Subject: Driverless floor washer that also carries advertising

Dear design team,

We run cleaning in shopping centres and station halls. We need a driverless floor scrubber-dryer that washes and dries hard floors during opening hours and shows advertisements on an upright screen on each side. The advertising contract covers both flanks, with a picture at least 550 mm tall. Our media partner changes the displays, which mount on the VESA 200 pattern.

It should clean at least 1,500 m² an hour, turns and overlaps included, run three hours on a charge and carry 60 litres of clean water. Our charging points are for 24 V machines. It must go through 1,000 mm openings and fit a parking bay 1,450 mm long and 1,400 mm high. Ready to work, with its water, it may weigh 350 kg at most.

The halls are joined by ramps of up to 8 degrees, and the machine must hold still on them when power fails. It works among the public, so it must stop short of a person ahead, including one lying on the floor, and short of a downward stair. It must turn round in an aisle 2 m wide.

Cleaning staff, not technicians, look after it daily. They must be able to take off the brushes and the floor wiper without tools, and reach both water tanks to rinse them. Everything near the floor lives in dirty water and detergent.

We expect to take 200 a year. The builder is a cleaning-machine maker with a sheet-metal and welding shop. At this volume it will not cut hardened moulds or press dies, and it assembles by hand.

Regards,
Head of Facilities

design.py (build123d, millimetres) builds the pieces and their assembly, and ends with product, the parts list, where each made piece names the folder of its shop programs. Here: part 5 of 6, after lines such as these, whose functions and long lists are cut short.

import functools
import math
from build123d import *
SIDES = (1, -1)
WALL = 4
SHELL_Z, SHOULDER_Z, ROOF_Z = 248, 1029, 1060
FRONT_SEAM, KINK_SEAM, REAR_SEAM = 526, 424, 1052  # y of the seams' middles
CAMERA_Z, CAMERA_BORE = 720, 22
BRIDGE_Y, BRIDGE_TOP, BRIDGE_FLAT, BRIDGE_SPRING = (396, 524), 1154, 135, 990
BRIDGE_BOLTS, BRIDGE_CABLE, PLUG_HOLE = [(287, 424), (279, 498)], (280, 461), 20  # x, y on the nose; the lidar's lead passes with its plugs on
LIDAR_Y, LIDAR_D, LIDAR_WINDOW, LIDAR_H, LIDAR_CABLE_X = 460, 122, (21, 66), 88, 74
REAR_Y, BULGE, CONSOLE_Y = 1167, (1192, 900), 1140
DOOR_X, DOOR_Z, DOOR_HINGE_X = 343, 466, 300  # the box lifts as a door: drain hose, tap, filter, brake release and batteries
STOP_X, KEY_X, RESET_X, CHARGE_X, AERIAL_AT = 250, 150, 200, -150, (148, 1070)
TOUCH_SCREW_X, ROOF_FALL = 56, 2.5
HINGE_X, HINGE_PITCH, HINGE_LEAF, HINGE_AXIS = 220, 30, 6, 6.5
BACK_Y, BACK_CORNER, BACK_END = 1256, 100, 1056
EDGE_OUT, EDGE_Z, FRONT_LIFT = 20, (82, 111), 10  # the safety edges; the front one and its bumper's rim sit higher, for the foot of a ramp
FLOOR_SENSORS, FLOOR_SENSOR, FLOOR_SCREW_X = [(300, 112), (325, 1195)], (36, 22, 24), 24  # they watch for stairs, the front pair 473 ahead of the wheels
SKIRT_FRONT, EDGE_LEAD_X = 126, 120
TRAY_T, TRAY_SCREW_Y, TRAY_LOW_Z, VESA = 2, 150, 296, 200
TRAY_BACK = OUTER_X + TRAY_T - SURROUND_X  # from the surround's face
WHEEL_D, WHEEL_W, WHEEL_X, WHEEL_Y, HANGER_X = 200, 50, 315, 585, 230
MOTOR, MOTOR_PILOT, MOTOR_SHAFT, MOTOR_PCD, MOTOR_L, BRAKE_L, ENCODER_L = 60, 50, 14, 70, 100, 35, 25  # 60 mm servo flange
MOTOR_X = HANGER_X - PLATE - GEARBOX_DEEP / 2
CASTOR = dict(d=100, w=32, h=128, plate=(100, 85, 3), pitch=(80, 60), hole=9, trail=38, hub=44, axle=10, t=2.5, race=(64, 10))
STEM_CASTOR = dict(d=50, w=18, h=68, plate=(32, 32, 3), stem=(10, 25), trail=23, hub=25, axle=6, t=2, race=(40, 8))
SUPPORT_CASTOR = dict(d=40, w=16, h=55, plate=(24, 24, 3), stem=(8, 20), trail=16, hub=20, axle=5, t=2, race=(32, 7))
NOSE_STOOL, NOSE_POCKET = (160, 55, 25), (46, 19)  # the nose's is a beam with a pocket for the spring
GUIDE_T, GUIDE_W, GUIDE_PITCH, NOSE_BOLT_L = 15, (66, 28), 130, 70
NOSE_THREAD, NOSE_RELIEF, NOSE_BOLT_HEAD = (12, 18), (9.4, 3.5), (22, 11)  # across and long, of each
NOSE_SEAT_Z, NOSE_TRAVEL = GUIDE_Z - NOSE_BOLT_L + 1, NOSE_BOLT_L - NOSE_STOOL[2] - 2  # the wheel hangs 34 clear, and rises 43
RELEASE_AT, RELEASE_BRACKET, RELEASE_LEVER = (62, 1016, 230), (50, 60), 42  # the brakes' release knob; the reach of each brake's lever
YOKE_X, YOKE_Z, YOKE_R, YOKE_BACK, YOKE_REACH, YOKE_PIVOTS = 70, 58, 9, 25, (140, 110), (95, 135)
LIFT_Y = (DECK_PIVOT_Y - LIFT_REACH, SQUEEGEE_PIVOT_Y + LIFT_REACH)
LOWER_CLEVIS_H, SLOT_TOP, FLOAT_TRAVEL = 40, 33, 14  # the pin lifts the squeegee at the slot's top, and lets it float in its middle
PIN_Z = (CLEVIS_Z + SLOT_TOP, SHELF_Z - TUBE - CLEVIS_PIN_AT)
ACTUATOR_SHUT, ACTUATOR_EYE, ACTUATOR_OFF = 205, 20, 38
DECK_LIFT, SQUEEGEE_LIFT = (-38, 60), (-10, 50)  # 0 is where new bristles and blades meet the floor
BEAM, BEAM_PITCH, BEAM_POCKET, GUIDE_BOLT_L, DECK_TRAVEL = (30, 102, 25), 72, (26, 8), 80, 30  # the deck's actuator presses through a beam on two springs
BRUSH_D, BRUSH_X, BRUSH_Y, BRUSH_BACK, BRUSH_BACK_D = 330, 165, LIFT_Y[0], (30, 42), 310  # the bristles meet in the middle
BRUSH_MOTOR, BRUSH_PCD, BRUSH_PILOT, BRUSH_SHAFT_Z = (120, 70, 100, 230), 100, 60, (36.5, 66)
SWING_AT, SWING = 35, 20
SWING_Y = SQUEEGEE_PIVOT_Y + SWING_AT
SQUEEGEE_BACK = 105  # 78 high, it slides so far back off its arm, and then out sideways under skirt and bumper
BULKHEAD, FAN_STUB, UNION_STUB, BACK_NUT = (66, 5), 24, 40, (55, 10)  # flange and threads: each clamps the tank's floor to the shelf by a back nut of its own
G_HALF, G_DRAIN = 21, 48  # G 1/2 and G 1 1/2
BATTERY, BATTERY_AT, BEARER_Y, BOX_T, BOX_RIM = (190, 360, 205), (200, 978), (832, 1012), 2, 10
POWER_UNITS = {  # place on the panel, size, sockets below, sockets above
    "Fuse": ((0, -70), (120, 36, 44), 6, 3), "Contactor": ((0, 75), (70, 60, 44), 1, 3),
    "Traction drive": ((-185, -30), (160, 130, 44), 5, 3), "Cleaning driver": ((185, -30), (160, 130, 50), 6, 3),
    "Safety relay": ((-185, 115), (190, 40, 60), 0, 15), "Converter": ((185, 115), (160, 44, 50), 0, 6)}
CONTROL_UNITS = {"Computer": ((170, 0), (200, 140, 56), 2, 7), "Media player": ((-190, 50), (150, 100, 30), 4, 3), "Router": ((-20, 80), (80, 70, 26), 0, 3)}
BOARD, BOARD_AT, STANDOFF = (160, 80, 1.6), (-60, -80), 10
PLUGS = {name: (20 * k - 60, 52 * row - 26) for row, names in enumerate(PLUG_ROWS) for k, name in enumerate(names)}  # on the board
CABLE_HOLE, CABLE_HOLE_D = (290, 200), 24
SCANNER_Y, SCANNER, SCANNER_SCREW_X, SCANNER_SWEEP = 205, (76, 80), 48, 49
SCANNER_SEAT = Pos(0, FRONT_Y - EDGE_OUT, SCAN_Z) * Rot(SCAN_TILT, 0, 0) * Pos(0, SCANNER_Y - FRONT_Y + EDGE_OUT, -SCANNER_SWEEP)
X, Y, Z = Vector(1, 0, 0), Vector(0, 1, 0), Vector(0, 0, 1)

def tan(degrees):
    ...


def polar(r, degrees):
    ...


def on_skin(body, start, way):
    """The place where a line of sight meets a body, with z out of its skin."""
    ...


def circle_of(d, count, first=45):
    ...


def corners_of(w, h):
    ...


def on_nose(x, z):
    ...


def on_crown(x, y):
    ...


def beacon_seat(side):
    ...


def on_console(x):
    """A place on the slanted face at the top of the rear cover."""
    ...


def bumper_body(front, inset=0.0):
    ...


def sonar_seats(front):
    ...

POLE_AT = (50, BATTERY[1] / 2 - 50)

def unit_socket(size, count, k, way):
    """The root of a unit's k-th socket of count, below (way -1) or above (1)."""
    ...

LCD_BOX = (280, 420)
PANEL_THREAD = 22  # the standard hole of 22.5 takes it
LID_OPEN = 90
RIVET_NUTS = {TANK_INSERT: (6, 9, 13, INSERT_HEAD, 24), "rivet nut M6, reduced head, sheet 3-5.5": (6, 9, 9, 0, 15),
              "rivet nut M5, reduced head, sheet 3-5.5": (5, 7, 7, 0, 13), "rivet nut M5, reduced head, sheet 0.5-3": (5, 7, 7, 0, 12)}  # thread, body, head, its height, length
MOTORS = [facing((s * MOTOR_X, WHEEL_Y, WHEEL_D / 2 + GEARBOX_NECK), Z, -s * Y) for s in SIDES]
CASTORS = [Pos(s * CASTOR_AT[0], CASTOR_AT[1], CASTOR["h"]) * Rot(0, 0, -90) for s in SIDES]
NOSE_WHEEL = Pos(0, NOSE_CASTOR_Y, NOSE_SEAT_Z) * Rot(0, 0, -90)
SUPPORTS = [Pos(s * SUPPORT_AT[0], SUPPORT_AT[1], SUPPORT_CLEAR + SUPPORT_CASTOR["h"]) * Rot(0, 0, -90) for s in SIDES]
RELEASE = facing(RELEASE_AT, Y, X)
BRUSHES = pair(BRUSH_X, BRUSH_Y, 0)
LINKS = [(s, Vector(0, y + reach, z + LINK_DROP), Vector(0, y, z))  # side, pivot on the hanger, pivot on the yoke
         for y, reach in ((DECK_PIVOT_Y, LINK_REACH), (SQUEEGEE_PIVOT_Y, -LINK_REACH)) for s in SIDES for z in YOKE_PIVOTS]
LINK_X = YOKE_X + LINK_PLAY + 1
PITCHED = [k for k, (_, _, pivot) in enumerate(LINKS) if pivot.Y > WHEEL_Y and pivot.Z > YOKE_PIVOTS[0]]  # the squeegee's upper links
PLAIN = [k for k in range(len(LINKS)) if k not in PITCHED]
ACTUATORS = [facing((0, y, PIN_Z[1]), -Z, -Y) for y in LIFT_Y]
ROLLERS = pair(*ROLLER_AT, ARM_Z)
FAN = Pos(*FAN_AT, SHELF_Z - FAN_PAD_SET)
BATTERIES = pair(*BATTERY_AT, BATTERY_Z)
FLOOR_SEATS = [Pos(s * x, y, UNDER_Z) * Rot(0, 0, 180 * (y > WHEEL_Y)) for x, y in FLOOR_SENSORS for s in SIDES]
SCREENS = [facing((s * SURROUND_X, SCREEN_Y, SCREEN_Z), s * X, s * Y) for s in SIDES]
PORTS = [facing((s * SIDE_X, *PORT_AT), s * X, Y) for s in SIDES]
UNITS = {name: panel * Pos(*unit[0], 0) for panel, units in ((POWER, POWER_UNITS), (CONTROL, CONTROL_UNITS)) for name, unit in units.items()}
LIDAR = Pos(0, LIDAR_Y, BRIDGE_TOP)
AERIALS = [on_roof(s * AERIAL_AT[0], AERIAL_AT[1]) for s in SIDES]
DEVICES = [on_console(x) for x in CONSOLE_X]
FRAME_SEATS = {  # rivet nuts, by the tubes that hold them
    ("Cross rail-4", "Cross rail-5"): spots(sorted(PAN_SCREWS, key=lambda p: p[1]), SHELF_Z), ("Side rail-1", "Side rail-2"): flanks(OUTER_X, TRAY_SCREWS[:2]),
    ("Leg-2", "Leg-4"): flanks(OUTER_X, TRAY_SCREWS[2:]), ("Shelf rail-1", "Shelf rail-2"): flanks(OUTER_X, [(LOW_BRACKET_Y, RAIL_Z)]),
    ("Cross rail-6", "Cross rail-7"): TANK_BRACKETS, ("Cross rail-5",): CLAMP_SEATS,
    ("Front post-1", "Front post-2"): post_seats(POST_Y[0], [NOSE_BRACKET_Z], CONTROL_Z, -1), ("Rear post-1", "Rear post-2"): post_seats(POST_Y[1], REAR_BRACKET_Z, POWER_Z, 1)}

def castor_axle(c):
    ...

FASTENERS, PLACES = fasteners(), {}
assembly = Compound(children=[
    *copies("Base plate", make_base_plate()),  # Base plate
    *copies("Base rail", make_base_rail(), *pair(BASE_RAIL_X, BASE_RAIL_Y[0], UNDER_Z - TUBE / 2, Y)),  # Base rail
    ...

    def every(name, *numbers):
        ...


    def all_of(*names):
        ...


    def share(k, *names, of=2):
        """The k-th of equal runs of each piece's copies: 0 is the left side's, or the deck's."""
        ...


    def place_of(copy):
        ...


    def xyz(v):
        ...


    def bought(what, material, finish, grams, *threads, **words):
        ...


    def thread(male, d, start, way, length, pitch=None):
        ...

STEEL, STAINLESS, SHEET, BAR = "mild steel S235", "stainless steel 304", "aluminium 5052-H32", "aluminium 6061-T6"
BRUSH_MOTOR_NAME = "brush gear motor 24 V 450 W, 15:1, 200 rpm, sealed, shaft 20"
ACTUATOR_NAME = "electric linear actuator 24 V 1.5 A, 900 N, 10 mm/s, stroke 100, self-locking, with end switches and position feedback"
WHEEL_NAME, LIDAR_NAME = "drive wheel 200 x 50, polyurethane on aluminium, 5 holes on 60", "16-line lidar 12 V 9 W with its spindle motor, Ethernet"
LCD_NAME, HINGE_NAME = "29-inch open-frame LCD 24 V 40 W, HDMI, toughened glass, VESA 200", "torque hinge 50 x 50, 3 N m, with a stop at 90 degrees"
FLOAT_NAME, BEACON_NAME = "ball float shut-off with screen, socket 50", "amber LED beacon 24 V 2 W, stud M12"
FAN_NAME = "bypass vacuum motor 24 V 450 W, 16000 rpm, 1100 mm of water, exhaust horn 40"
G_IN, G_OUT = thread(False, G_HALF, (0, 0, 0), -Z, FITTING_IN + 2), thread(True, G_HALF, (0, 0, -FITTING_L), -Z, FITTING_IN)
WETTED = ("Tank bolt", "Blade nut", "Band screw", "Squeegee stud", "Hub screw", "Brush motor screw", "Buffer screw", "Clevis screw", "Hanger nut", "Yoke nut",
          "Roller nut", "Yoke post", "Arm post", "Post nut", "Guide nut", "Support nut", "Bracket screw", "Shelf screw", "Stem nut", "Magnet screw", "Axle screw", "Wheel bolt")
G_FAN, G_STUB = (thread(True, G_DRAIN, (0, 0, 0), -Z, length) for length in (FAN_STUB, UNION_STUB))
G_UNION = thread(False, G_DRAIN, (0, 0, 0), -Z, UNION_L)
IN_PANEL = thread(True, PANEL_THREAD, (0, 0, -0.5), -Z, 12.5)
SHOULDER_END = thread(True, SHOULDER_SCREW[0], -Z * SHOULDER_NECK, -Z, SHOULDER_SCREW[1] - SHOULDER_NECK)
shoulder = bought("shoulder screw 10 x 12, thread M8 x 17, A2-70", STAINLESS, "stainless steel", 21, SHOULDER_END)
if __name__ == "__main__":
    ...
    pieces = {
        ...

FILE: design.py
        "Axle circlip": bought("shaft circlip DIN 471 25 x 1.2", "spring steel", "blackened steel", 1.8),
        "Housing circlip": bought("bore circlip DIN 472 52 x 2", "spring steel", "blackened steel", 8.2),
        "Brush clip": bought("round-wire snap ring, mean diameter 55, wire 2.5", "stainless spring steel", "stainless steel", 6, flexible=True),
        "Shaft seal": bought("rotary shaft seal 30 x 47 x 7, type A, nbr", "rubber", "black rubber", 16),
        "Gearbox key": bought("parallel key DIN6885 A 6 x 6 x 25, steel C45", "steel C45", "steel", 6.7),
        "Brush key": bought("parallel key DIN6885 A 6 x 6 x 25, A4", "stainless steel", "stainless steel", 6.7),
        "Wheel key": bought("parallel key DIN6885 A 8 x 7 x 25, A4", "stainless steel", "stainless steel", 10),
        "Rim": bought(WHEEL_NAME, "aluminium", "aluminium", 720),
        "Tyre": bought(WHEEL_NAME, "polyurethane", "grey rubber", 600),
        **{name: bought("flanged plain bush 10 x 12 x 10, flange 18, plastic", "filled pa6 with solid lubricant", "dark grey plastic", 0.7) for name in ("Link bush", "Beam bush")},
        **{name: bought("flanged plain bush 16 x 18 x 12, flange 24, plastic", "filled pa6 with solid lubricant", "dark grey plastic", 1.2) for name in ("Swing bush", "Guide bush")},
        "Pitch link": bought("turnbuckle link M8 with lock nuts, centres 140 to 160, lined eyes 10 x 10", "stainless steel", "stainless steel", 135),
        "Guide bolt": bought("shoulder screw 10 x 80, thread M8 x 17, A2-70", STAINLESS, "stainless steel", 63, SHOULDER_END),
        "Clevis pin": bought("clevis pin 6 x 33, grooved for a clip of 5", "stainless steel", "stainless steel", 8.5),
        "Skirt magnet": bought("ferrite pot magnet 32 x 7, countersunk for M5, 70 N", "ferrite in zinc steel", "zinc steel", 27),
        "Hanger pivot": shoulder, "Yoke pivot": shoulder, "Roller axle": shoulder,
        "Actuator": bought(ACTUATOR_NAME, "aluminium and zinc", "aluminium", 723),
        "Actuator rod": bought(ACTUATOR_NAME, "stainless steel", "chrome", 277),
        "Brush motor": bought(BRUSH_MOTOR_NAME, "aluminium and steel", "black paint", 6000, *(thread(False, 8, (*p, YOKE_Z), Z, 16) for p in circle_of(BRUSH_PCD, 4))),
        "Brush shaft": bought(BRUSH_MOTOR_NAME, "stainless steel", "steel", 370, thread(False, 8, (0, 0, BRUSH_SHAFT_Z[0]), Z, 19)),
        "Brush": bought("disc brush 330, polypropylene bristles 30 long, wear ring, bore 55 with a cone for the clip, three drive holes", "polypropylene", "dark grey plastic", 1300),
        "Nozzle": bought("hose barb M6 for hose 8", "brass", "brass", 7, thread(True, 6, (0, 0, 0), -Z, 6)),
        "Centring spring": bought("extension spring 1.4 x 10, free length 76 inside the eyes, 43 coils", "stainless spring steel", "stainless steel", 15),
        "Hand nut": bought("star knob 40, M8 threaded bush, DIN 6336", "pa6, glass-filled", "black plastic", 20, thread(False, 8, (0, 0, 0), Z, 14)),
        "Lid knob": bought("star knob 32, stud M6 x 25, DIN 6336", "pa6, glass-filled", "black plastic", 16, thread(True, 6, (0, 0, 0), -Z, 25)),
        "Fan": bought(FAN_NAME, "steel", "zinc steel", 1600),
        "Fan rotor": bought(FAN_NAME, "steel and aluminium", "aluminium", 700),
        "Silencer": bought("foam-lined exhaust silencer 70 x 220 with a cuff for 40", "rubber EPDM", "black rubber", 260),
        "Bulkhead": bought("tank connector G1 1/2 x 24 with gasket, solvent socket 40", "PVC", "grey plastic", 70, G_FAN),
        "Inlet bulkhead": bought("tank connector G1 1/2 x 40 with gasket, solvent socket 40", "PVC", "grey plastic", 87, G_STUB),
        "Drain outlet": bought("flush tank outlet G1 1/2 x 40 with gasket", "PVC", "grey plastic", 52, G_STUB),
        "Union gasket": bought("flat gasket 36 x 44 x 3 for a union G1 1/2", "rubber EPDM", "black rubber", 2),
        "Bulkhead nut": bought("back nut G1 1/2", "PVC", "grey plastic", 12, thread(False, G_DRAIN, (0, 0, 0), Z, BACK_NUT[1])),
        "Inlet tail": bought("hose tail 40 with union nut G1 1/2", "PVC", "grey plastic", 40, G_UNION),
        "Drain tail": bought("elbow hose tail 40 with union nut G1 1/2", "PVC", "grey plastic", 70, G_UNION),
        "Grommet": bought("pipe grommet 40 for hole 50", "rubber EPDM", "black rubber", 18),
        "Float cage": bought(FLOAT_NAME, "ABS", "grey plastic", 130),
        "Float ball": bought(FLOAT_NAME, "polypropylene", "white plastic", 14),
        "Basket": bought("inlet elbow with debris basket, socket 50", "ABS", "grey plastic", 170),
        "Level switch": bought("side float switch 24 V 0.5 A, with gasket, thread M22", "polypropylene", "white plastic", 25, IN_PANEL),
        "Tank outlet": bought("tank outlet G1/2 with gasket", "polypropylene", "black plastic", 12, thread(True, G_HALF, (0, 0, 0), -Z, 35)),
        "Outlet nut": bought("back nut G1/2", "polypropylene", "black plastic", 3, thread(False, G_HALF, (0, 0, 0), Z, 6)),
        "Tap": bought("ball tap G1/2", "polypropylene", "blue plastic", 45, G_IN, G_OUT),
        "Filter": bought("line filter G1/2, 80 mesh, with screw-off bowl and drain cock", "polypropylene", "white plastic", 110, G_IN, G_OUT),
        "Water valve": bought("direct-acting solenoid water valve 24 V 6 W, normally shut, G1/2, two barbs for hose 8", "pa6 and copper", "black plastic", 190, G_IN),
        "Drain valve": bought("hand ball valve with a barb for hose 40 and a spout", "PVC", "grey plastic", 230),
        "Valve clip": bought("snap-in pipe clip 56", "polypropylene", "black plastic", 12),
        "Drain hose": bought("stretch drain hose with cuffs for 40, 270 long, 1000 pulled out", "rubber EPDM", "black rubber", 190),
        "Hose clip": bought("worm-drive hose clip DIN 3017, 32-50 x 9", "stainless steel", "stainless steel", 18),
        "Cable grommet": bought("rubber grommet for hole 24, plate 6, bore 18", "rubber", "black rubber", 4),
        "Cord eye": bought("bond-on eye plate 40 x 17", "stainless steel", "stainless steel", 14),
        "Battery": bought("lithium iron phosphate battery 25.6 V 100 Ah, sealed, with protection circuit and thermistor", "steel case", "#284878 paint", 21000),
        "Fuse": bought("covered fuse box 32 V with minus bar: main fuse 125 A, branch 15 A, and a 30 A charge branch whose relay the charger's pilot closes", "pa6 and copper", "black plastic", 190),
        "Contactor": bought("two-pole safety contactor 150 A, coil 24 V 4 W", "pa6 and copper", "grey plastic", 480),
        "Traction drive": bought("two-channel brushless servo drive 24 V, 2 x 25 A, 60 A peak, CAN, with brake outputs, safe stop 1 and safe speed and direction monitoring", "aluminium", "black paint", 950),
        "Cleaning driver": bought("cleaning power driver 24 V: brushes 2 x 30 A with a safe-off input, fan 25 A with soft start, actuators 2 x 5 A, CAN", "aluminium", "aluminium", 1050),

        "Safety relay": bought("configurable two-channel safety controller 24 V 4 W, with a latching emergency stop, a self-resetting protective stop and field switching", "pa6", "yellow plastic", 420),
        "Converter": bought("isolated DC converter 25.6 V to 24 V 8 A, 12 V 8 A and 12 V 5 A, with enable input", "aluminium", "aluminium", 620),
        "Computer": bought("fanless navigation computer 12 V 35 W, with inertial unit, CAN, USB and Ethernet", "aluminium", "dark grey paint", 1700),
        "Media player": bought("media player 12 V 15 W, two HDMI outputs with 24 V fed through, amplifier 2 x 10 W", "aluminium", "black paint", 380),
        "Router": bought("wireless router 12 V 4 W", "aluminium", "black paint", 150),
        "Scanner": bought("safety laser scanner 24 V 4 W, type 3, range 3 m, four switched fields, two OSSD outputs and Ethernet, IP65", "aluminium and polycarbonate", "black plastic", 600),
        "Floor sensor": bought("safety time-of-flight distance sensor 24 V 1 W, range 400, for wiring in series", "plastic", "black plastic", 45),
        "Vent": bought("snap-in louvred filter vent 150 x 150, IP54, for hole 125", "ABS", "#e4e4e4 plastic", 90),
        "Camera": bought("USB camera 5 V 1 W, barrel 16", "plastic", "black plastic", 22),
        "Sonar": bought("ultrasonic sensor 5 V, with snap-in rubber collar for hole 22", "aluminium and rubber", "#d8d8d8 paint", 14),
        "Screen": bought(LCD_NAME, "steel", "black paint", 5400, *(thread(False, 6, (*p, TRAY_BACK), Z, 12) for p in corners_of(VESA, VESA))),
        "Picture": bought(LCD_NAME, "glass", "#3a6fb5 plastic", 2600),
        "Port block": bought("panel port module: USB, network and audio", "plastic", "black plastic", 30),
        "Speaker": bought("oval loudspeaker 68 x 186, 8 ohm, 10 W", "steel and paper", "black paint", 260),
        "Front edge": bought("pressure-sensitive safety edge 20 x 29, 8k2, self-adhesive, 0.77 m", "rubber EPDM", "#161618 rubber", 380),
        "Rear edge": bought("pressure-sensitive safety bumper 50 x 29, 20 at its ends, overtravel 25, 8k2, self-adhesive, 1.15 m", "rubber EPDM", "#161618 rubber", 850),
        "Lidar base": bought(LIDAR_NAME, "aluminium", "#e4e4e4 paint", 380, thread(False, 6.35, (0, 0, 0), Z, 9, 1.27)),
        "Lidar window": bought(LIDAR_NAME, "polycarbonate", "#2c2422 plastic", 70),
        "Lidar cap": bought(LIDAR_NAME, "aluminium", "#e4e4e4 paint", 190),
        "Lidar rotor": bought(LIDAR_NAME, "aluminium and glass", "black paint", 360),
        "Lidar screw": bought("socket cap screw 1/4-20 x 1/2 with captive washer", "stainless steel", "stainless steel", 7, thread(True, 6.35, (0, 0, 0), -Z, 11.1, 1.27)),
        "Beacon base": bought(BEACON_NAME, "ABS", "dark grey plastic", 30, thread(True, 12, (0, 0, 0), -Z, 14)),
        "Beacon dome": bought(BEACON_NAME, "polycarbonate", "#f07010 plastic", 25),
        "Aerial": bought("stub aerial 2.4 GHz, stud M6 with an MMCX socket in its end", "plastic", "grey plastic", 8, thread(True, 6, (0, 0, 0), -Z, 11)),
        "Stop button": bought("emergency stop button 22 mm, 40 mm head, twist release", "pa6", "red plastic", 28, IN_PANEL),
        "Key switch": bought("panel key switch 22 mm, 2 positions, maintained", "zinc", "chrome", 45, IN_PANEL),
        "Charge socket": bought("charge socket 22 mm, two poles 30 A and a pilot contact, with cap", "pa6", "black plastic", 25, IN_PANEL),
        "Reset button": bought("push button 22 mm, flush, momentary", "pa6", "blue plastic", 18, IN_PANEL),
        **{name: bought("ring nut M22 x 1.5", "pa6", "grey plastic", 4, thread(False, PANEL_THREAD, (0, 0, 0), Z, 6)) for name in ("Ring nut", "Switch nut", "Release nut")},
        "Contact block": bought("clip-on contact block for 22 mm operators, two contacts 24 V 10 A", "pa6", "grey plastic", 28),
        "Touch panel": bought("5-inch touch panel 5 V 3 W, USB", "ABS and glass", "black plastic", 170, *(thread(False, 4, (s * TOUCH_SCREW_X, 0, 0), Z, 8) for s in SIDES)),
        **{name: bought(HINGE_NAME, "zinc die-cast", "#e4e4e4 paint", 71) for name in ("Fixed leaf", "Door fixed leaf")},
        **{name: bought(HINGE_NAME, "zinc die-cast", "#e4e4e4 paint", 49) for name in ("Moving leaf", "Door moving leaf")},
        **{name: {"bought": f"{what} stainless" if name in WETTED else what} for name, (what, _) in FASTENERS.items()},
        "Blade stud": bought("self-clinching stud M5 x 16 for stainless sheet", "stainless steel", "stainless steel", 2.5, thread(True, 5, (0, 0, 2), Z, 14)),
        "Drive dowel": bought(FASTENERS["Drive dowel"][0], "stainless steel", "stainless steel", 6.3),
        "Bridge washer": bought(FASTENERS["Bridge washer"][0], "zinc steel", "zinc steel", 2.8),
        **{name: bought(what, STAINLESS, "stainless steel", RIVET_NUTS[what][1] / 3, thread(False, RIVET_NUTS[what][0], (0, 0, 0), -Z, RIVET_NUTS[what][4] - 2))
           for name, (what, _) in FASTENERS.items() if what in RIVET_NUTS}}
    pieces["Nose bolt"]["threads"] = [thread(True, NOSE_THREAD[0], -Z * NOSE_RELIEF[1], -Z, NOSE_THREAD[1] - NOSE_RELIEF[1])]
    pieces["Castor guide"]["threads"] = [thread(False, NOSE_THREAD[0], (s * GUIDE_PITCH / 2, 0, 0), Z, GUIDE_T) for s in SIDES]

    # ---- Bodies and joints ----
    HANDS, LIFTS = ("left", "right"), ("deck", "squeegee")
    LINK_BODIES = [f"{lift} link {k}" for lift in LIFTS for k in range(1, 5)]
    bodies = {"frame": ["Base plate-1"]}
    for k, hand in enumerate(HANDS):
        bodies[f"{hand} wheel"] = [*share(k, "Axle", "Gearbox output", "Inner ring", "Inner spacer", "Axle circlip", "Gearbox key", "Wheel key", "Wheel hub", "Axle screw",
                                          "Rim", "Tyre", "Wheel bolt"), f"End washer-{k + 1}"]
        bodies[f"{hand} rotor"] = share(k, "Motor rotor", "Gearbox input")
        bodies[f"{hand} brush"] = [*share(k, "Brush shaft", "Brush key", "Brush hub", "Drive dowel", "Hub screw", "Brush", "Brush clip"), f"End washer-{k + 3}"]
        bodies[f"{hand} castor fork"], bodies[f"{hand} castor wheel"], bodies[f"{hand} roller"] = (share(k, name) for name in ("Castor fork", "Castor wheel", "Roller"))
        bodies[f"{hand} support fork"], bodies[f"{hand} support wheel"] = share(k, "Support castor fork"), share(k, "Support castor wheel")
    for k, lift in enumerate(LIFTS):
        bodies[lift] = [f"{lift.title()} yoke-1", *share(k, "Yoke pivot", "Yoke nut")]
        bodies[f"{lift} pin"] = [*share(k, "Lower pin clip"), f"Clevis pin-{k + 1}"]
        bodies[f"{lift} actuator"], bodies[f"{lift} rod"] = share(k, "Actuator"), share(k, "Actuator rod")
    bodies.update({LINK_BODIES[n]: share(k, "Link", "Link bush", of=len(PLAIN)) for k, n in enumerate(PLAIN)})
    bodies.update({LINK_BODIES[n]: share(k, "Pitch link") for k, n in enumerate(PITCHED)})
    bodies["deck pin"] += all_of("Spring beam", "Beam bush")
    bodies["deck"] += all_of("Deck", "Side blade", "Side strip", "Front guard", "Guard strip", "Blade stud", "Blade nut", "Brush motor", "Brush motor screw", "Nozzle",
                             "Guide bolt", "Guide nut", "Spring sleeve", "Deck spring")
    bodies["squeegee"] += all_of("Swing boss", "Swing bush", "Swing stop", "Yoke post", "Centring spring", "Lift buffer", "Buffer screw", "Lower clevis", "Clevis screw") + share(0, "Post nut")
    bodies["squeegee bar"] = all_of("Swing arm", "Swing pin", "Swing clip", "Arm post", "Squeegee top", "Front rib", "Rear rib", "Front blade", "Rear blade", "Front band", "Rear band",
                                    "Band screw", "Spigot", "Squeegee stud", "Hand nut", "Roller axle", "Roller nut", "Castor bracket", "Support castor plate", "Support nut") + share(1, "Post nut")
    bodies.update({"nose castor fork": every("Nose castor fork"), "nose castor wheel": every("Nose castor wheel"), "lidar rotor": every("Lidar rotor"), "fan": every("Fan rotor"), "float": every("Float ball"),
                   "lid": [*all_of("Roof lid", "Moving leaf"), *share(1, "Hinge screw", "Hinge nut", "Cord eye")],
                   "door": [*all_of("Locker door", "Door moving leaf"), *share(1, "Door screw", "Door nut")],
                   "nose castor post": all_of("Nose stool", "Guide bush", "Nose spring", "Nose castor plate", "Stem nut")})

    def hinge(moves, on, at, axis, name=None, **words):
        return {"name": name or moves, "type": "hinge", "on": on, "moves": moves, "at": xyz(Vector(at)), "axis": xyz(axis), **words}

    def slide(moves, on, at, axis, travel, name=None, **words):
        return {**hinge(moves, on, at, axis, name, **words), "type": "slide", "range": list(travel)}

    def loop(a, b, at):
        return {"between": [a, b], "at": xyz(Vector(at)), "axis": xyz(X)}

    # Full, it weighs 300 kg, and 8 degrees ask 410 N: each brake gives 450 N, and holds that alone. The drive's ramps are 0.25 g, under the 0.34 g that lift the rear castors;
    # the brakes together may pass that for a quarter of a second, and the nose then dips toward its sprung castor
    joints, loops, drives = [slide("nose castor post", "frame", NOSE_WHEEL.position + Z * NOSE_STOOL[2] / 2, Z, (0, NOSE_TRAVEL), "nose castor spring")], [], []
    for k, (hand, s) in enumerate(zip(HANDS, SIDES)):
        joints += [hinge(f"{hand} wheel", "frame", (s * WHEEL_X, WHEEL_Y, WHEEL_D / 2), X), hinge(f"{hand} rotor", "frame", MOTORS[k].position, Z)]
        drives += [{"joint": f"{hand} wheel", "by": share(k, "Drive motor", "Motor rotor"), "rated": 30, "peak": 75, "speed": 570, "brake": True},  # 1.27 N m x 30 x 0.8
                   {"joint": f"{hand} brush", "by": share(k, "Brush motor", "Brush shaft"), "rated": 15, "peak": 35, "speed": 1200}]

    def castor(name, on, place, c):
        return [hinge(f"{name} fork", on, place.position, Z, f"{name} swivel"), hinge(f"{name} wheel", f"{name} fork", (place * castor_axle(c)).position, X)]

    joints += [*(joint for hand, place in zip(HANDS, CASTORS) for joint in castor(f"{hand} castor", "frame", place, CASTOR)), *castor("nose castor", "nose castor post", NOSE_WHEEL, STEM_CASTOR)]
    joints += [hinge(name, "frame", pivot + s * LINK_X * X, X) for name, (s, pivot, _) in zip(LINK_BODIES, LINKS)]
    for k, (lift, y, travel, give) in enumerate(zip(LIFTS, LIFT_Y, (DECK_LIFT, SQUEEGEE_LIFT), ("deck spring", "squeegee float"))):
        (first, pin), *others = [(name, pivot + s * LINK_X * X) for name, (s, _, pivot) in list(zip(LINK_BODIES, LINKS))[4 * k:4 * k + 4]]
        joints += [hinge(lift, first, pin, X, f"{lift} pivot"), hinge(f"{lift} actuator", "frame", (0, y, PIN_Z[1]), X),
                   slide(f"{lift} rod", f"{lift} actuator", (0, y, PIN_Z[1] - ACTUATOR_SHUT + 30), Z, travel, f"{lift} lift", after={give: 0})]
        loops += [*(loop(name, lift, pin) for name, pin in others), loop(f"{lift} rod", f"{lift} pin", (0, y, PIN_Z[0]))]
        drives.append({"joint": f"{lift} lift", "by": share(k, "Actuator", "Actuator rod"), "rated": 900, "peak": 900, "speed": 10, "brake": True})  # its screw locks itself
    # At work the rods go on below 0. The deck weighs 26 kg, and up to 17 mm of its springs add 5 to 20 kg; the squeegee's pin stands in the middle of its slot
    joints += [slide("deck pin", "deck", (0, BRUSH_Y, PIN_Z[0]), -Z, (0, DECK_TRAVEL), "deck spring", after={"deck lift": 0}),
               slide("squeegee pin", "squeegee", (0, LIFT_Y[1], PIN_Z[0]), -Z, (0, FLOAT_TRAVEL), "squeegee float", holds_by="load", after={"squeegee lift": 0}),
               *(hinge(f"{hand} brush", "deck", place.position + Z * YOKE_Z, Z) for hand, place in zip(HANDS, BRUSHES)),
               hinge("squeegee bar", "squeegee", (0, SWING_Y, YOKE_Z), Z, "squeegee swing", range=[-SWING, SWING]),
               *(hinge(f"{hand} roller", "squeegee bar", place.position + Z * 5, Z) for hand, place in zip(HANDS, ROLLERS)),
               *(joint for hand, place in zip(HANDS, SUPPORTS) for joint in castor(f"{hand} support", "squeegee bar", place, SUPPORT_CASTOR)),
               slide("float", "frame", place_of("Float ball-1").position, Z, (0, 59.2), holds_by="load"),
               hinge("door", "frame", (0, REAR_Y + HINGE_AXIS, DOOR_Z), X, range=[0, LID_OPEN], holds_by=["Door fixed leaf-1", "Door moving leaf-1"]),
               hinge("lidar rotor", "frame", LIDAR.position + Z * 16, Z), hinge("fan", "frame", FAN.position - Z * 80, Z),
               hinge("lid", "frame", (0, REAR_SEAM, ROOF_Z + HINGE_AXIS), -X, range=[0, LID_OPEN + ROOF_FALL], holds_by=["Fixed leaf-1", "Moving leaf-1"])]
    drives += [{"joint": "lidar rotor", "by": ["Lidar base-1", "Lidar rotor-1"], "rated": 0.02, "peak": 0.05, "speed": 3600},
               {"joint": "fan", "by": ["Fan-1", "Fan rotor-1"], "rated": 0.2, "peak": 0.5, "speed": 96000}]

    # ---- Joins: the welds are MIG fillets on steel and TIG fillets on stainless; the glue is polyurethane or acrylic tape ----
    def joined(how, others, to):
        """Each of others to one copy, or equal runs of them to each of several."""
        to = [to] if isinstance(to, str) else to
        return [[copy, to[k * len(to) // len(others)], how] for k, copy in enumerate(others)]

    joins = [
        *joined("weld", [*all_of("Base rail", "Wheel hanger", "Wheel guard", "Gusset", "Castor guide", "Scanner cradle", "Castor stool", "Release bracket", "Bearer"), "Cross rail-1"], "Base plate-1"),
        *joined("weld", every("Bearer"), every("Battery tray")), *joined("weld", every("Skirt bracket"), every("Base rail")),
        *joined("magnet", every("Skirt magnet"), all_of("Left skirt", "Right skirt")),
        *joined("weld", every("Foot", 1, 2, 4, 5), every("Leg")), *joined("weld", every("Foot", 3, 6), every("Rear post")),
        *(join for k in (0, 1) for post, rail, front in [share(k, "Rear post", "Shelf rail", "Front post")] for join in (
            *joined("weld", [*share(k, "Leg"), post, front, *every("Cross rail", 2, 3, 4)], rail),
            *joined("weld", [*share(k, "Side rail"), *every("Cross rail", 6, 8)], front), *joined("weld", [*share(k, "Side rail"), *every("Cross rail", 5, 7, 9)], post))),
        *joined("weld", every("Upper clevis"), every("Cross rail", 2, 3)),
        ["Deck yoke-1", "Deck-1", "weld"], *joined("weld", all_of("Swing boss", "Swing stop"), "Squeegee yoke-1"), ["Swing pin-1", "Swing arm-1", "weld"],
        *joined("weld", all_of("Front rib", "Rear rib", "Spigot", "Castor bracket"), "Squeegee top-1"), ["Spout-1", "Shelf-1", "weld"],  # the ribs in stitches
        *joined("press", every("Outer ring"), every("Bearing housing")), *joined("press", every("Inner ring"), every("Axle")),
        *joined("snap", every("Axle circlip"), every("Axle")), *joined("snap", every("Housing circlip"), every("Bearing housing")),
        *joined("snap", every("Brush clip"), every("Brush hub")), *joined("snap", every("Brush"), every("Brush clip")),
        *joined("press", every("Shaft seal"), every("Bearing housing")), *joined("clamp", every("Gearbox input"), every("Motor rotor")),
        *joined("glue", all_of("Axle screw", "Hub screw"), all_of("Axle", "Brush shaft")), *joined("glue", every("Squeegee stud"), "Squeegee top-1"),
        *joined("press", every("Link bush"), every("Link")), *joined("press", every("Swing bush"), "Swing boss-1"), *joined("press", every("Drive dowel"), every("Brush hub")),
        *joined("press", every("Beam bush"), "Spring beam-1"), *joined("press", every("Guide bush"), "Nose stool-1"),
        *joined("press", every("Fan stud"), "Shelf-1"), *joined("press", every("Standoff"), "Control panel-1"), *joined("press", every("Tray nut"), every("Screen tray")),
        *joined("press", every("Blade stud"), "Deck-1"), *joined("press", every("Unit nut"), ["Power panel-1"] * len(POWER_UNITS) + ["Control panel-1"] * len(CONTROL_UNITS)),
        *joined("crimp", every("Frame insert"), [tube for tubes, seats in FRAME_SEATS.items() for tube in tubes for _ in seats[::len(tubes)]]),
        *joined("crimp", every("Tank insert"), all_of("Clean tank", "Recovery tank")), *joined("crimp", every("Bridge insert"), "Bridge-1"), *joined("crimp", every("Hatch insert"), "Rear cover-1"),
        *joined("glue", every("Standpipe"), all_of("Bulkhead", "Inlet bulkhead")),  # solvent cement
        *joined("press", every("Grommet"), all_of("Float cage", "Basket")), *joined("press", every("Standpipe"), every("Grommet")), *joined("snap", every("Cable grommet"), "Base plate-1"),
        *joined("press", all_of("Drain valve", "Drain tail"), "Drain hose-1"), ["Silencer-1", "Fan-1", "press"], ["Drain valve-1", "Valve clip-1", "snap"],
        *joined("clamp", every("Hose clip"), ["Silencer-1", "Drain hose-1", "Drain hose-1"]),
        *joined("glue", every("Cord eye"), ["Cross rail-8", "Roof lid-1"]), *joined("glue", every("Gutter"), every("Cross rail", 8, 9)),
        *joined("glue", every("Lid gasket"), every("Tank lid")), *joined("snap", every("Vent"), "Hatch-1"),
        ["Front edge-1", "Front bumper-1", "glue"], ["Rear edge-1", "Rear bumper-1", "glue"], *joined("snap", every("Sonar"), ["Front bumper-1"] * 3 + ["Rear bumper-1"] * 2),
        *joined("glue", [*all_of("Band", "Badge", "Camera bezel", "Low bracket"), *every("Cover bracket", 1, 2)], "Nose-1"), ["Camera-1", "Camera bezel-1", "glue"],
        *joined("glue", every("Cover bracket", 3, 4, 5, 6), "Rear cover-1"), *joined("clamp", every("Contact block"), all_of("Stop button", "Key switch", "Reset button")),
        *(join for name in ("Port plate", "Speaker") for join in joined("glue", every(name), all_of("Left panel", "Right panel"))),
        *joined("glue", every("Port block"), every("Port plate"))]

    # ---- Order of assembly ----
    def put(what, way=None, travel=40, **words):
        """One step. Without a way, each copy comes along its own z (way 1) or against it (-1), and like ways share a step."""
        what = every(what) if isinstance(what, str) and what in PLACES else [what] if isinstance(what, str) else what
        if isinstance(way, Vector):
            return [{"put": what, "from": xyz(way), "travel": travel, **words}]
        ways = {}
        for copy in what:
            ways.setdefault(tuple(xyz(place_of(copy).z_axis.direction * (way or 1))), []).append(copy)
        return [{"put": names, "from": list(way), "travel": travel, **words} for way, names in ways.items()]

    def each(*names):
        return [step for name in names for step in put(name, travel=50)]

    def group(name, first, steps, way, travel):
        return [{"group": name, "steps": [{"put": first}, *steps]}, *put("@" + name, way, travel)]

    def routed(what, *path):
        return [{"put": what, "path": [xyz(move) for move in path]}]

    def wheel_unit(k, out):
        one = lambda *names: share(k, *names)
        near, far = ([f"{ring}-{2 * k + n}" for ring in ("Outer ring", "Inner ring")] for n in (1, 2))
        return [*routed(one("Gearbox", "Gearbox output", "Gearbox input"), -out * 4, -Z * 200),
                *group(f"{HANDS[k]} bearing unit", one("Bearing housing"), [
                    *put(far, -out, 60), *put(one("Axle"), out, 120), *put(one("Inner spacer"), -out, 90), *put(one("Outer spacer"), -out, 90), *put(near, -out, 75),
                    *put(one("Axle circlip"), -out, 60), *put(one("Housing circlip"), -out, 60), *put(one("Shaft seal"), out, 50), *put(one("Gearbox key", "Wheel key"), Z, 10)], out, 200),
                *put(one("Gearbox bolt")), *put(one("Drive motor", "Motor rotor", "Brake", "Encoder"), Z, 60), *put(one("Motor screw")),
                *put(one("Wheel hub"), out, 100), *routed(one("Rim", "Tyre"), out * 8.5, -Z * 41, out * 160), *put(one("Wheel bolt")), *put(f"End washer-{k + 1}"), *put(one("Axle screw"))]

    def tank_unit(k, name, inside):
        return group(name.lower(), every(name), [*put(share(k, "Tank insert")), *inside], Z, 700)

    def through_mouth(what, aside):
        return routed(what, Z * 40, aside, Z * 600)

    def side_unit(k, name, out):
        return [*group(name.lower(), every(name), [*put(share(k, "Port plate")), *put(share(k, "Port block"), -1), *put(share(k, "Speaker"), -1),
                                                   *put(share(k, "Beacon base", "Beacon dome")), *put(share(k, "Beacon nut"))], out, 200),
                *put(share(k, "Screen bezel")), *put(share(k, "Bezel screw"))]

    ON_POWER = 2 * len(POWER_UNITS)
    order = [
        # The base frame is welded whole, and coated, before anything else is fitted
        {"put": ["Base plate-1"]}, *put(all_of("Wheel hanger", "Castor stool", "Castor guide", "Scanner cradle", "Base rail", "Gusset"), -Z), *put("Skirt bracket", -Z),
        *put([*all_of("Bearer", "Release bracket"), "Cross rail-1"], Z), *each("Wheel guard", "Battery tray"),
        *each("Cable grommet"), *put("Floor sensor", -Z), *each("Sensor screw", "Brake release", "Release nut", "Skirt magnet", "Magnet screw"),
        *(step for k in (0, 1) for step in put(share(k, "Castor plate", "Castor fork", "Castor wheel"), -Z)), *put("Castor bolt", Z, 100),
        *(step for k, u in enumerate(SIDES) for step in routed(every("Castor nut")[k::2], -Z * 14, X * u * 60)),
        *group("nose castor", ["Nose stool-1"], [
            *each("Guide bush"), *put(all_of("Nose castor plate", "Nose castor fork", "Nose castor wheel"), -Z), *each("Stem nut"), *put("Nose spring", Z, 100)], -Z, 100),
        *put("Nose bolt", -Z, 100),
        *group("links", ["Link hanger-1"], [
            *(step for k, n in enumerate(PLAIN) for step in group(LINK_BODIES[n], every("Link", k + 1), put(share(k, "Link bush", of=len(PLAIN))), LINKS[n][0] * X, 40)),
            *each("Pitch link", "Hanger pivot"), *put("Hanger nut", travel=20)], -Z, 160), *each("Hanger bolt"),
        *group("deck", ["Deck-1"], [
            *each("Deck yoke", "Nozzle"), *put("Blade stud", -1, 20), *each("Spring sleeve"), *put("Deck spring", Z, 70),
            *group("beam", ["Spring beam-1"], each("Beam bush"), Z, 40), *put("Guide bolt", Z, 110), *each("Guide nut"),
            *(step for k in (0, 1) for step in put(share(k, "Brush motor", "Brush shaft"), Z, 60)), *each("Brush motor screw"),
            *routed(every("Brush key"), X * 4, -Z * 60), *(step for k, hand in enumerate(HANDS) for step in group(f"{hand} hub", share(k, "Brush hub"), put(share(k, "Drive dowel"), -Z) + put(share(k, "Brush clip"), -Z), -Z, 50)),
            *put(every("End washer", 3, 4)), *each("Hub screw", "Side blade", "Side strip", "Front guard", "Guard strip", "Blade nut")], -Z, 320),
        *group("squeegee carrier", ["Squeegee yoke-1"], [
            *each("Swing boss"), *put("Swing stop", -Z), *each("Swing bush", "Lift buffer", "Buffer screw", "Lower clevis", "Clevis screw"),
            *group("arm", ["Swing arm-1"], each("Swing pin"), -Z, 70), *put("Swing clip", -Y, 25),
            *(step for k, s in enumerate(SIDES) for step in put([*share(k, "Centring spring"), share(1, "Post nut")[k]], s * X, 80)), *each("Yoke post", "Arm post"),
            *put(share(0, "Post nut"))], -Z, 200),
        *(step for k in range(4) for step in routed(share(k, "Yoke pivot", of=4), X * SIDES[k % 2] * 36, Z * SIDES[k // 2] * 220)),
        *put("Yoke nut", travel=20), *wheel_unit(0, X), *wheel_unit(1, -X),
        *each("Scanner", "Scanner screw"),
        *group("upper frame", ["Shelf rail-1"], [
            *put(every("Cross rail", 2, 3, 4), -X), *put("Shelf rail-2", -X), *put("Leg", -Z), *put("Rear post", Y), *put("Foot", -Z), *put("Front post", Z), *put("Side rail", Z, 120),
            *put(every("Cross rail", 5, 7, 9), Y), *put(every("Cross rail", 6, 8), -Y), *put("Upper clevis", -Z), *each("Frame insert"), *put("Cord eye-1"),
            {"group": "shelf", "steps": [{"put": ["Shelf-1"]}, *put("Spout", -Z), *put("Fan stud", Z)]}, *routed(["@shelf"], Z * 35, -Y * 800), *each("Shelf screw"),
            *tank_unit(0, "Clean tank", through_mouth(["Tank outlet-1"], Vector(30, -40, 0))),
            *tank_unit(1, "Recovery tank", [
                *through_mouth(["Drain outlet-1"], Vector(-30, -50, 0)), *put("Bulkhead-1", Z, 600), *through_mouth(["Inlet bulkhead-1"], -X * 20), *put("Standpipe", Z, 530),
                *group("float", all_of("Float cage", "Float ball"), put("Grommet-1", -Z), Z, 220), *group("basket", every("Basket"), put("Grommet-2", -Z), Z, 260)]),
            *each("Outlet nut", "Bulkhead nut"), *(step for k, name in enumerate(("Inlet tail", "Drain tail")) for step in group(name.lower(), every(name), put(share(k, "Union gasket")), -Z, 40)),
            *(step for name in ("Tap", "Filter", "Water valve") for step in put(name, -Z, 20)),
            *put("Level switch", travel=120), *routed(every("Switch nut"), Y * 80, Z * 600),
            *(step for k, out in enumerate((-Y, Y)) for step in put(share(k, "Tank bracket"), out, 100) + routed(share(k, "Bracket screw"), -Z * 20, out * 100)), *each("Tank bolt", "Gutter"),
            *put("Fan pad", -Z), *put(all_of("Fan", "Fan rotor"), -Z), *each("Fan nut"), *group("silencer", ["Silencer-1"], put("Hose clip-1", Z), -Z, 40),
            *(step for k in (0, 1) for step in put(share(k, "Actuator", "Actuator rod"), -Z)), *put(every("Clevis pin", 3, 4)), *put("Upper pin clip", -Z, 8)], Z, 400),
        *each("Foot bolt"), *routed(["Clevis pin-1"], X * 40, Z * 210, -Y * 350), *routed(["Clevis pin-2"], X * 40, Z * 138, Y * 500), *put("Lower pin clip", Z, 25),
        *routed(every("Battery"), Z * (BOX_RIM + 2), Y * 480), *put("Clamp bar", Y, 120), *each("Clamp screw"), *put("Valve clip", Y), *each("Clip screw"),
        *group("drain hose", ["Drain hose-1"], [*put("Hose clip-2", -Y), *put("Hose clip-3", -X), *put("Drain valve", -X)], Y, 60),
        *(step for k, hand in enumerate(HANDS) for step in group(f"{hand} tank lid", share(k, "Tank lid"), put(share(k, "Lid gasket"), -Z), Z, 120)), *each("Lid knob"),
        *(step for k, s in enumerate(SIDES) for step in group(f"{HANDS[k]} screen", share(k, "Screen tray"), [
            *put(share(k, "Tray nut")), *put(share(k, "Screen", "Picture"), travel=100), *put(share(k, "Screen screw"))], s * X, 60)), *each("Tray screw"),
        *group("power panel", ["Power panel-1"], [*put(every("Unit nut")[:ON_POWER]), *each(*POWER_UNITS), *put(every("Unit screw")[:ON_POWER])], Y, 100),
        *group("control panel", ["Control panel-1"], [
            *put("Standoff", -1), *put(every("Unit nut")[ON_POWER:]), *each(*CONTROL_UNITS, "IO board", "Board screw"), *put(every("Unit screw")[ON_POWER:])], -Y, 100),
        *each("Panel screw"),
        {"group": "front bumper", "steps": [{"put": ["Front bumper-1"]}, *put("Front edge", -Y), *put(every("Sonar", 1, 2, 3))]}, *routed(["@front bumper"], Z * 8, -Y * 200),
        *group("rear bumper", ["Rear bumper-1"], [*put("Rear edge", Y, 220), *put(every("Sonar", 4, 5))], Y, 240),
        *each("Bumper screw"), *put("Sill-1", X, 70), *put("Sill-2", -X, 70), *each("Skirt screw"),
        *group("nose", ["Nose-1"], [
            *put([*every("Low bracket"), *every("Cover bracket", 1, 2)], Y, 150), *put("Band", -Y, 250), *put("Badge", -Y), *each("Camera bezel"), *put("Camera", -1),
            *group("bridge", ["Bridge-1"], [*each("Bridge insert"), *put(all_of("Lidar base", "Lidar window", "Lidar cap", "Lidar rotor"), Z), *each("Lidar screw")], Z, 100),
            *each("Bridge washer"), *put("Bridge stay", -1), *each("Bridge screw")], -Y, 560), *each("Nose screw", "Stay screw"),
        {"group": "rear cover", "steps": [
            {"put": ["Rear cover-1"]}, *put(every("Cover bracket", 3, 4, 5, 6), -Y, 80), *each("Hatch insert", "Stop button", "Key switch", "Reset button", "Charge socket", "Ring nut"), *put("Contact block", -1, 15),
            *each("Touch panel", "Touch screw", "Aerial", "Aerial nut"), *(step for k in (0, 1) for step in put(share(k, "Fixed leaf", "Moving leaf"), Z)),
            *put(share(0, "Hinge screw")), *put(share(0, "Hinge nut"), travel=15), *put("Roof lid", -Y, 60), *put(share(1, "Hinge screw")), *put(share(1, "Hinge nut"), travel=15),
            *put("Cord eye-2"), *(step for k in (0, 1) for step in put(share(k, "Door fixed leaf", "Door moving leaf"), Y)), *put("Locker door", -Z, 60),
            *each("Door screw"), *put("Door nut", travel=15)]}, *routed(["@rear cover"], Z * 15, Y * 600),
        *each("Cover screw"), *side_unit(0, "Left panel", X), *side_unit(1, "Right panel", -X), *each("Hatch", "Hatch screw", "Vent"),
        *put("Brush", -Z),
        # The squeegee goes in as the user takes it out: along the floor from the side, with the skirts off for the hand nuts
        {"group": "squeegee", "steps": [
            {"put": ["Squeegee top-1"]}, *put(all_of("Front rib", "Rear rib"), -Z), *each("Spigot", "Castor bracket", "Squeegee stud", "Roller", "Roller axle", "Roller nut"), *put("Front blade", -Y), *put("Front band", -Y),
            *put("Rear blade", Y, 10), *put("Rear band", -Z), *put("Band screw", travel=12),
            *(step for k, hand in enumerate(HANDS) for step in group(f"{hand} support", share(k, "Support castor plate", "Support castor fork", "Support castor wheel"),
                                                                     put(f"Support nut-{k + 1}", Z), -Z, 30)), *put(share(1, "Support nut"))]},
        *routed(["@squeegee"], Y * SQUEEGEE_BACK, X * 850), *(step for k, s in enumerate(SIDES) for step in routed(share(k, "Hand nut"), Z * 40, X * s * 380)),
        *put("Left skirt", X, 70), *put("Right skirt", -X, 70)]

    # ---- Cables and hoses ----
    # 25.6 V, 125 A: two packs -> fuse box -> contactor -> traction drive (2 x 25 A, 60 A peak: motors and brakes on 4 mm2, encoders)
    #     and cleaning driver (brushes 2 x 23 A on 4 mm2, fan 19 A, actuators 2 x 1.5 A), and back to the fuse box's minus bar, all on single cores of 25 mm2.
    #     Thinner cables carry both leads. The charge socket joins the fuse box by its 30 A branch, which is dead until the charger's pilot closes its relay.
    # 25.6 V, 15 A: fuse box -> converter (10.2 A at 22 V); the key switch works its enable input.
    # 24 V, 8 A (4.6 A drawn): converter -> IO board (water valve, beacons, level switches, 5 V to the sonars), -> safety controller (scanner, floor sensors,
    #     the contactor's coil), and -> media player -> screens.
    # 12 V, 8 A (4.4 A drawn): converter -> computer (lidar, camera, touch panel, router, USB to the IO board, CAN to both drives).
    # 12 V, 5 A (3.3 A drawn): converter -> media player (speakers, ports), so that no advert can brown out the navigation.
    # Emergency stop, which latches: stop buttons, the charger's pilot and the brake release -> safety controller -> the contactor's coil.
    #     The drives lose power and the brakes close; the computer stays on. Only the reset button restarts.
    # Protective stop, which resets itself: the scanner's field, safety edges and floor sensors -> safety controller -> the traction drive's safe stop
    #     and the brushes' safe-off input. The contactor stays closed and the fan runs on; the drive brakes at 2.5 m/s2, and the brakes close at rest, or at once
    #     if it falls behind that ramp. When all has been clear for 2 s, the beacons flash and it goes on; until then it may only creep away from what tripped it.
    # With 0.1 s of reaction, a stop from 1 m/s takes 300 mm. On the brakes alone and full it takes 270, and 410 down 8 degrees: inside the field, and the floor
    #     sensors' lead of 473. The computer also slows to 0.6 m/s on slopes over 3 degrees and before the ramps on its map, crosses a ramp's foot only forward, and steers round what the scanner sees further off.
    # The controller switches the field by the wheels' safely measured speed, over the scanner's lead: 600 ahead of the bumper up to 1 m/s, 300 up to 0.6 (the worst
    #     stop is 170), 150 up to 0.3 (60), and none up to 0.07 (9), where the front edge's overtravel of 10 guards: so the brushes come within 150 of a wall ahead.
    # In reverse it allows 0.1 m/s: the worst stop is 13 mm, and the rear edge gives 25 after it has switched, 20 at its corners.
    # At the IO board the supply ends in a JST VH plug, valve and beacons in two-pin XH, sonars in three-pin XH, and the three contacts in PH.
    def tail(place, point, way, lead):
        """A lead's end and the first corner of its way."""
        return [(place * Pos(Vector(point) + way * n)).position for n in ((0, lead) if lead else (0,))]

    def port(name, k, way, lead):
        _, size, *counts = {**POWER_UNITS, **CONTROL_UNITS}[name]
        return tail(UNITS[name], unit_socket(size, counts[way > 0], k, way) + Y * way * 9, Y * way, lead)

    def plug(name, lead, high=9):
        return tail(place_of("IO board-1"), (*PLUGS[name], BOARD[2] + high), Z, lead)

    def cable(d, start, *moves, end, finish="black rubber", free=()):
        """Straight runs with round corners; each move changes some of x, y, z. Beyond them it hangs free, to points (body, place, way)."""
        corners = list(start)
        for move in moves:
            corners.append(Vector(*(move.get(axis, c) for axis, c in zip("xyz", corners[-1]))))
        corners += end[::-1]
        runs = [b - a for a, b in zip(corners, corners[1:])]
        legs = [0, *(tan(a.get_angle(b) / 2) for a, b in zip(runs, runs[1:])), 0]
        room = [run.length / (a + b + 1e-9) for run, a, b in zip(runs, legs, legs[1:])]
        points = [(corners[0], runs[0])]
        for k in range(1, len(runs)):
            leg = legs[k] * min(4 * d, 0.98 * room[k - 1], 0.98 * room[k])
            points += [(corners[k] - runs[k - 1].normalized() * leg, runs[k - 1]), (corners[k] + runs[k].normalized() * leg, runs[k])]
        points = [("frame", *p) for p in [*points, (corners[-1], runs[-1])]]
        points = [p for p, after in zip(points, points[1:]) if (p[1] - after[1]).length > d / 2] + points[-1:]
        return {"d": d, "finish": finish, "through": [[body, xyz(Vector(p)), xyz(way.normalized())] for body, p, way in [*points, *free]]}

    def over_tanks(x, z, y):
        """From the rear, along the top of the tanks."""
        return dict(x=x, z=z), dict(y=y)

    to, HERE, GREY, YELLOW = dict, Location(), "grey rubber", "yellow rubber"
    BLOCK_END = [tail(place, (0, 0, -47), -Z, 28) for place in DEVICES[:4]]
    SAFETY = ("scanner", "front floor", "front edge", "left stop", "board", "reset", "drive", "rear edge", "rear floor", "release", "right stop", "pilot", "supply", "coil", "brushes")
    LOOM_Y, RISE_Y = 1148, BACK_END - 13  # of the leads that rise behind the power panel, and through the base plate ahead of the rear bumper

    def safety(name, lead):
        return port("Safety relay", SAFETY.index(name), 1, lead)

    def floor_socket(k, u, lead):
        w, l, h = FLOOR_SENSOR
        return tail(FLOOR_SEATS[k], (u * w / 4, l / 2 + 9, -h / 2), Y, lead)

    def along_sill(x, rise):
        """From the nose along the left sill, and up in the rear corner."""
        return dict(x=x, y=280, z=264), dict(y=1085), dict(x=rise, y=1125), dict(z=830)

    arch = [Vector(BRIDGE_FLAT + 159 * polar(1, a)[0], LIDAR_Y, BRIDGE_SPRING + 152 * polar(1, a)[1]) for a in (80, 60, 42)]
    cables = [
        *(cable(10, tail(pack, (u * POLE_AT[0], POLE_AT[1], BATTERY[2] + 12), Z, up), end=port("Fuse", k + 1, -1, 106 - up), finish=("red rubber" if u > 0 else "black rubber"))
          for k, (pack, u, up) in enumerate(zip((BATTERIES[0], BATTERIES[0], BATTERIES[1], BATTERIES[1]), SIDES * 2, (55, 40, 40, 55)))),
        cable(14, port("Fuse", 1, 1, 0), end=port("Contactor", 0, -1, 0), finish="red rubber"),
        *(cable(9, port("Fuse", k, -1, 43), end=port(name, n, -1, 36)) for k, name, n in ((0, "Traction drive", 4), (5, "Cleaning driver", 0))),
        *(cable(9, port("Contactor", 1 - s, 1, 45), to(x=s * 85), to(z=699), end=port(name, 1 + s, 1, 35), finish="red rubber")
          for s, name in zip(SIDES, ("Traction drive", "Cleaning driver"))),
        cable(5, port("Contactor", 1, 1, 65), end=safety("coil", 35), finish=GREY),
        cable(6, port("Fuse", 0, 1, 45), to(y=1125), to(z=815), end=port("Converter", 0, 1, 46)),
        cable(4, BLOCK_END[2], to(z=870), end=port("Converter", 1, 1, 70), finish=GREY),
        cable(5, port("Converter", 2, 1, 80), end=safety("supply", 85)),
        cable(7, port("Fuse", 2, 1, 45), to(y=1125), to(z=880), to(x=CHARGE_X, y=1100, z=900), end=tail(DEVICES[4], (0, 0, -13), -Z, 50)),
        cable(4, tail(DEVICES[4], (7, 0, -13), -Z, 62), to(z=885), end=safety("pilot", 100), finish=YELLOW),
        *(cable(5, BLOCK_END[k], to(z=860 - 40 * k), end=safety(f"{hand} stop", 50 + 6 * k), finish=YELLOW) for k, hand in enumerate(HANDS)),
        cable(4, BLOCK_END[3], to(z=860), end=safety("reset", 50), finish=YELLOW),
        cable(5, port("Traction drive", 1, 1, 22), to(y=1135), to(z=800), end=safety("drive", 36), finish=YELLOW),
        cable(5, port("Cleaning driver", 1, 1, 22), to(y=1135), to(z=790), end=safety("brushes", 26), finish=YELLOW),

        cable(5, tail(HERE, on_skin(bumper_body(True), (EDGE_LEAD_X, 0, sum(EDGE_Z) / 2 + FRONT_LIFT), Y).position, Y, 50), to(z=160), to(x=CABLE_HOLE[0] - 5, y=CABLE_HOLE[1]), to(z=272),
              to(x=333, y=260), to(y=1125), to(z=830), end=safety("front edge", 66), finish=YELLOW),
        cable(5, tail(HERE, (EDGE_LEAD_X, BACK_Y - 0.5, sum(EDGE_Z) / 2), -Y, 60), to(x=0, y=RISE_Y, z=150), to(z=240), to(y=LOOM_Y), to(z=830), end=safety("rear edge", 66), finish=YELLOW),
        cable(6, tail(SCANNER_SEAT, (12, 0, SCANNER[1] + 8), Z, 46), to(x=275), *along_sill(366, 349), end=safety("scanner", 66), finish=YELLOW),
        cable(4, floor_socket(1, 1, 20), end=floor_socket(0, -1, 20), finish=YELLOW),
        cable(4, floor_socket(0, 1, 20), to(x=CABLE_HOLE[0] + 1, y=CABLE_HOLE[1] + 5, z=165), to(z=240), *along_sill(358, 341), end=safety("front floor", 66), finish=YELLOW),
        cable(4, floor_socket(3, -1, 95), end=floor_socket(2, 1, 95), finish=YELLOW),
        cable(4, floor_socket(2, -1, 107), to(x=8), to(y=RISE_Y), to(z=240), to(y=LOOM_Y), to(z=830), end=safety("rear floor", 66), finish=YELLOW),
        cable(4, tail(RELEASE, (-10, 0, -30), -X, 60), to(y=LOOM_Y), to(z=830), end=safety("release", 66), finish=YELLOW),
        *(cable(5, tail(RELEASE, (s * 5, 0, -43), -Z, 290), to(x=s * (MOTOR_X - RELEASE_LEVER)), end=tail(MOTORS[k], (0, -RELEASE_LEVER, MOTOR_L + 2), -Z, 37))
          for k, s in enumerate(SIDES)),  # Bowden cables to the brakes' levers
        *(cable(10, port("Traction drive", 2 * k, -1, 36 + 40 * k), to(x=s * 347), to(z=255), to(y=WHEEL_Y), end=tail(MOTORS[k], (0, MOTOR / 2 + 12, MOTOR_L - 10), Y, 0), finish="orange rubber")
          for k, s in enumerate(SIDES)),  # power to the drive motors and their brakes
        *(cable(6, port("Traction drive", 2 * k + 1, -1, 52 + 42 * k), to(x=s * 333), to(z=288), to(y=640), end=tail(MOTORS[k], (0, 38, MOTOR_L + BRAKE_L + ENCODER_L / 2), Y, 75), finish="green rubber")
          for k, s in enumerate(SIDES)),  # the encoders' leads
        *(cable(10, port("Cleaning driver", k, -1, 32), to(x=s * 26, y=1135), to(z=392), to(y=620), to(x=s * BRUSH_X, y=560), to(y=520), end=[], finish="orange rubber",
                free=[("deck", (s * BRUSH_X, BRUSH_Y + BRUSH_MOTOR[2] / 2 + out, YOKE_Z + BRUSH_MOTOR[3] - 20), -Y) for out in (30, 14)]) for k, s in zip((1, 4), SIDES)),
        cable(6, port("Cleaning driver", 2, -1, 22), to(x=6, y=1128), to(z=378), to(y=950), to(x=36, y=895), to(y=560), to(x=0, y=500), end=[],
              free=[("deck actuator", (ACTUATORS[0] * Pos(-ACTUATOR_OFF - 33, 0, 29)).position, -Y)]),
        cable(6, port("Cleaning driver", 3, -1, 22), to(x=-6, y=1116), to(z=360), to(y=960), end=[], free=[("squeegee actuator", (ACTUATORS[1] * Pos(-ACTUATOR_OFF - 33, 0, 29)).position, -Y)]),
        cable(8, port("Cleaning driver", 5, -1, 36), to(x=-335, y=1105), to(z=272), to(y=668), to(x=-255, z=232), end=tail(FAN, (0, 0, -182), -Z, 34)),
        *(cable(5, port(name, 1 - s, 1, 25), to(x=s * 295), to(z=984), to(y=480 - 10 * s), end=port("Computer", 3 + 3 * s, 1, 130 - 20 * s), finish="violet rubber")
          for s, name in zip(SIDES, ("Traction drive", "Cleaning driver"))),
        cable(6, port("Converter", 3, 1, 160), *over_tanks(-281, 993, 450), end=port("Computer", 1, 1, 100)),
        cable(6, port("Converter", 4, 1, 160), *over_tanks(-288, 993, 470), end=port("Media player", 1, 1, 60)),
        cable(5, port("Converter", 5, 1, 160), *over_tanks(-295, 993, 435), to(x=-80, z=900), end=plug("supply", 61, 13)),
        cable(4, safety("board", 160), to(x=281, z=984), to(x=289, y=1040), to(y=445), to(x=-40, z=900), end=plug("safety relay", 55), finish=GREY),
        cable(5, tail(on_console(0), (0, 0, 0), -Z, 70), to(x=240, y=1075, z=993), to(x=288, y=1045), to(y=480), end=port("Computer", 5, 1, 150), finish=GREY),
        *(cable(3, tail(AERIALS[k], (0, 0, -11), -Z, 45), *over_tanks(s * 281, 1002, 505), to(x=s * 10 - 20), end=port("Router", 1 + s, 1, 120)) for k, s in enumerate(SIDES)),
        *(cable(4, tail(beacon_seat(s), (0, 0, -14), -Z, 20), to(x=s * 290, y=950, z=1002), to(y=425), to(x=-80 + 20 * s, z=900), end=plug(f"{hand} beacon", 75), finish=GREY) for hand, s in zip(HANDS, SIDES)),
        cable(5, port("Router", 1, 1, 30), end=port("Computer", 2, 1, 75), finish="blue rubber"),
        cable(4, port("Computer", 0, -1, 30), to(x=40, y=470), end=plug("computer", 35, 17), finish=GREY),
        cable(5, tail(SCANNER_SEAT, (-12, 0, SCANNER[1] + 8), Z, 238), end=port("Computer", 1, -1, 70), finish=GREY),
        cable(4, tail(on_nose(0, CAMERA_Z), (0, 0, -WALL - 19), -Z, 40), to(x=170, y=420, z=820), end=port("Computer", 3, 1, 60), finish=GREY),
        cable(5, tail(LIDAR, (LIDAR_CABLE_X, 0, 12), -Z, 25), *(dict(zip("xyz", p)) for p in arch), dict(zip("xyz", tail(on_crown(*BRIDGE_CABLE), (0, 0, 0), Z, 12)[1])),
              dict(zip("xyz", tail(on_crown(*BRIDGE_CABLE), (0, 0, 0), -Z, 50)[1])), end=port("Computer", 4, 1, 110), finish="blue rubber"),
        *(cable(7, tail(SCREENS[k], (0, LCD_BOX[1] / 2 + 12, -51), Y, 140), to(y=488), end=port("Media player", 1 + s, 1, 224)) for k, s in enumerate(SIDES)),
        *(cable(4, tail(place_of(f"Speaker-{k + 1}"), (0, 0, -27), -Z, 25), to(x=s * 270, y=430), to(x=-190 + s * 56), end=port("Media player", (3 + 3 * s) // 2, -1, 18), finish=GREY) for k, s in enumerate(SIDES)),
        *(cable(4, tail(PORTS[k], (0, 0, -24), -Z, 25), to(x=s * 285, y=440), to(x=-190 + s * 19, z=630), end=port("Media player", (3 + s) // 2, -1, 41), finish=GREY) for k, s in enumerate(SIDES)),
        cable(4, tail(place_of("Level switch-1"), (0, 0, 10), Z, 75), end=plug("clean level", 38), finish=GREY),
        cable(4, tail(place_of("Level switch-2"), (0, 0, 10), Z, 75), to(z=700), end=plug("recovery level", 38), finish=GREY),
        cable(4, tail(place_of("Water valve-1"), (-26, -16, -22), -Y, 480), to(z=500), end=plug("water valve", 35), finish=GREY),
        *(cable(4, tail(seat, (0, 0, -18), -Z, 25), to(x=x, y=CABLE_HOLE[1], z=165), to(z=480), end=plug(f"{hand} sonar", 70), finish=GREY)
          for hand, seat, x in zip(HANDS, sonar_seats(True)[::-2], (CABLE_HOLE[0] + 4, -CABLE_HOLE[0] - 4))),
        cable(4, tail(sonar_seats(True)[1], (-8, 0, -15), -X, 80), to(y=110), to(x=4 - CABLE_HOLE[0], y=CABLE_HOLE[1], z=165), to(z=480), end=plug("middle sonar", 70), finish=GREY),
        *(cable(4, tail(seat, (0, 0, -18), -Z, 16), to(x=s * 135), to(x=s * 97, y=1170), to(y=RISE_Y), to(z=250), to(y=465), to(z=520), end=plug(f"{hand} rear sonar", 40), finish=GREY)
          for hand, s, seat in zip(HANDS, SIDES, sonar_seats(False)[::-1])),
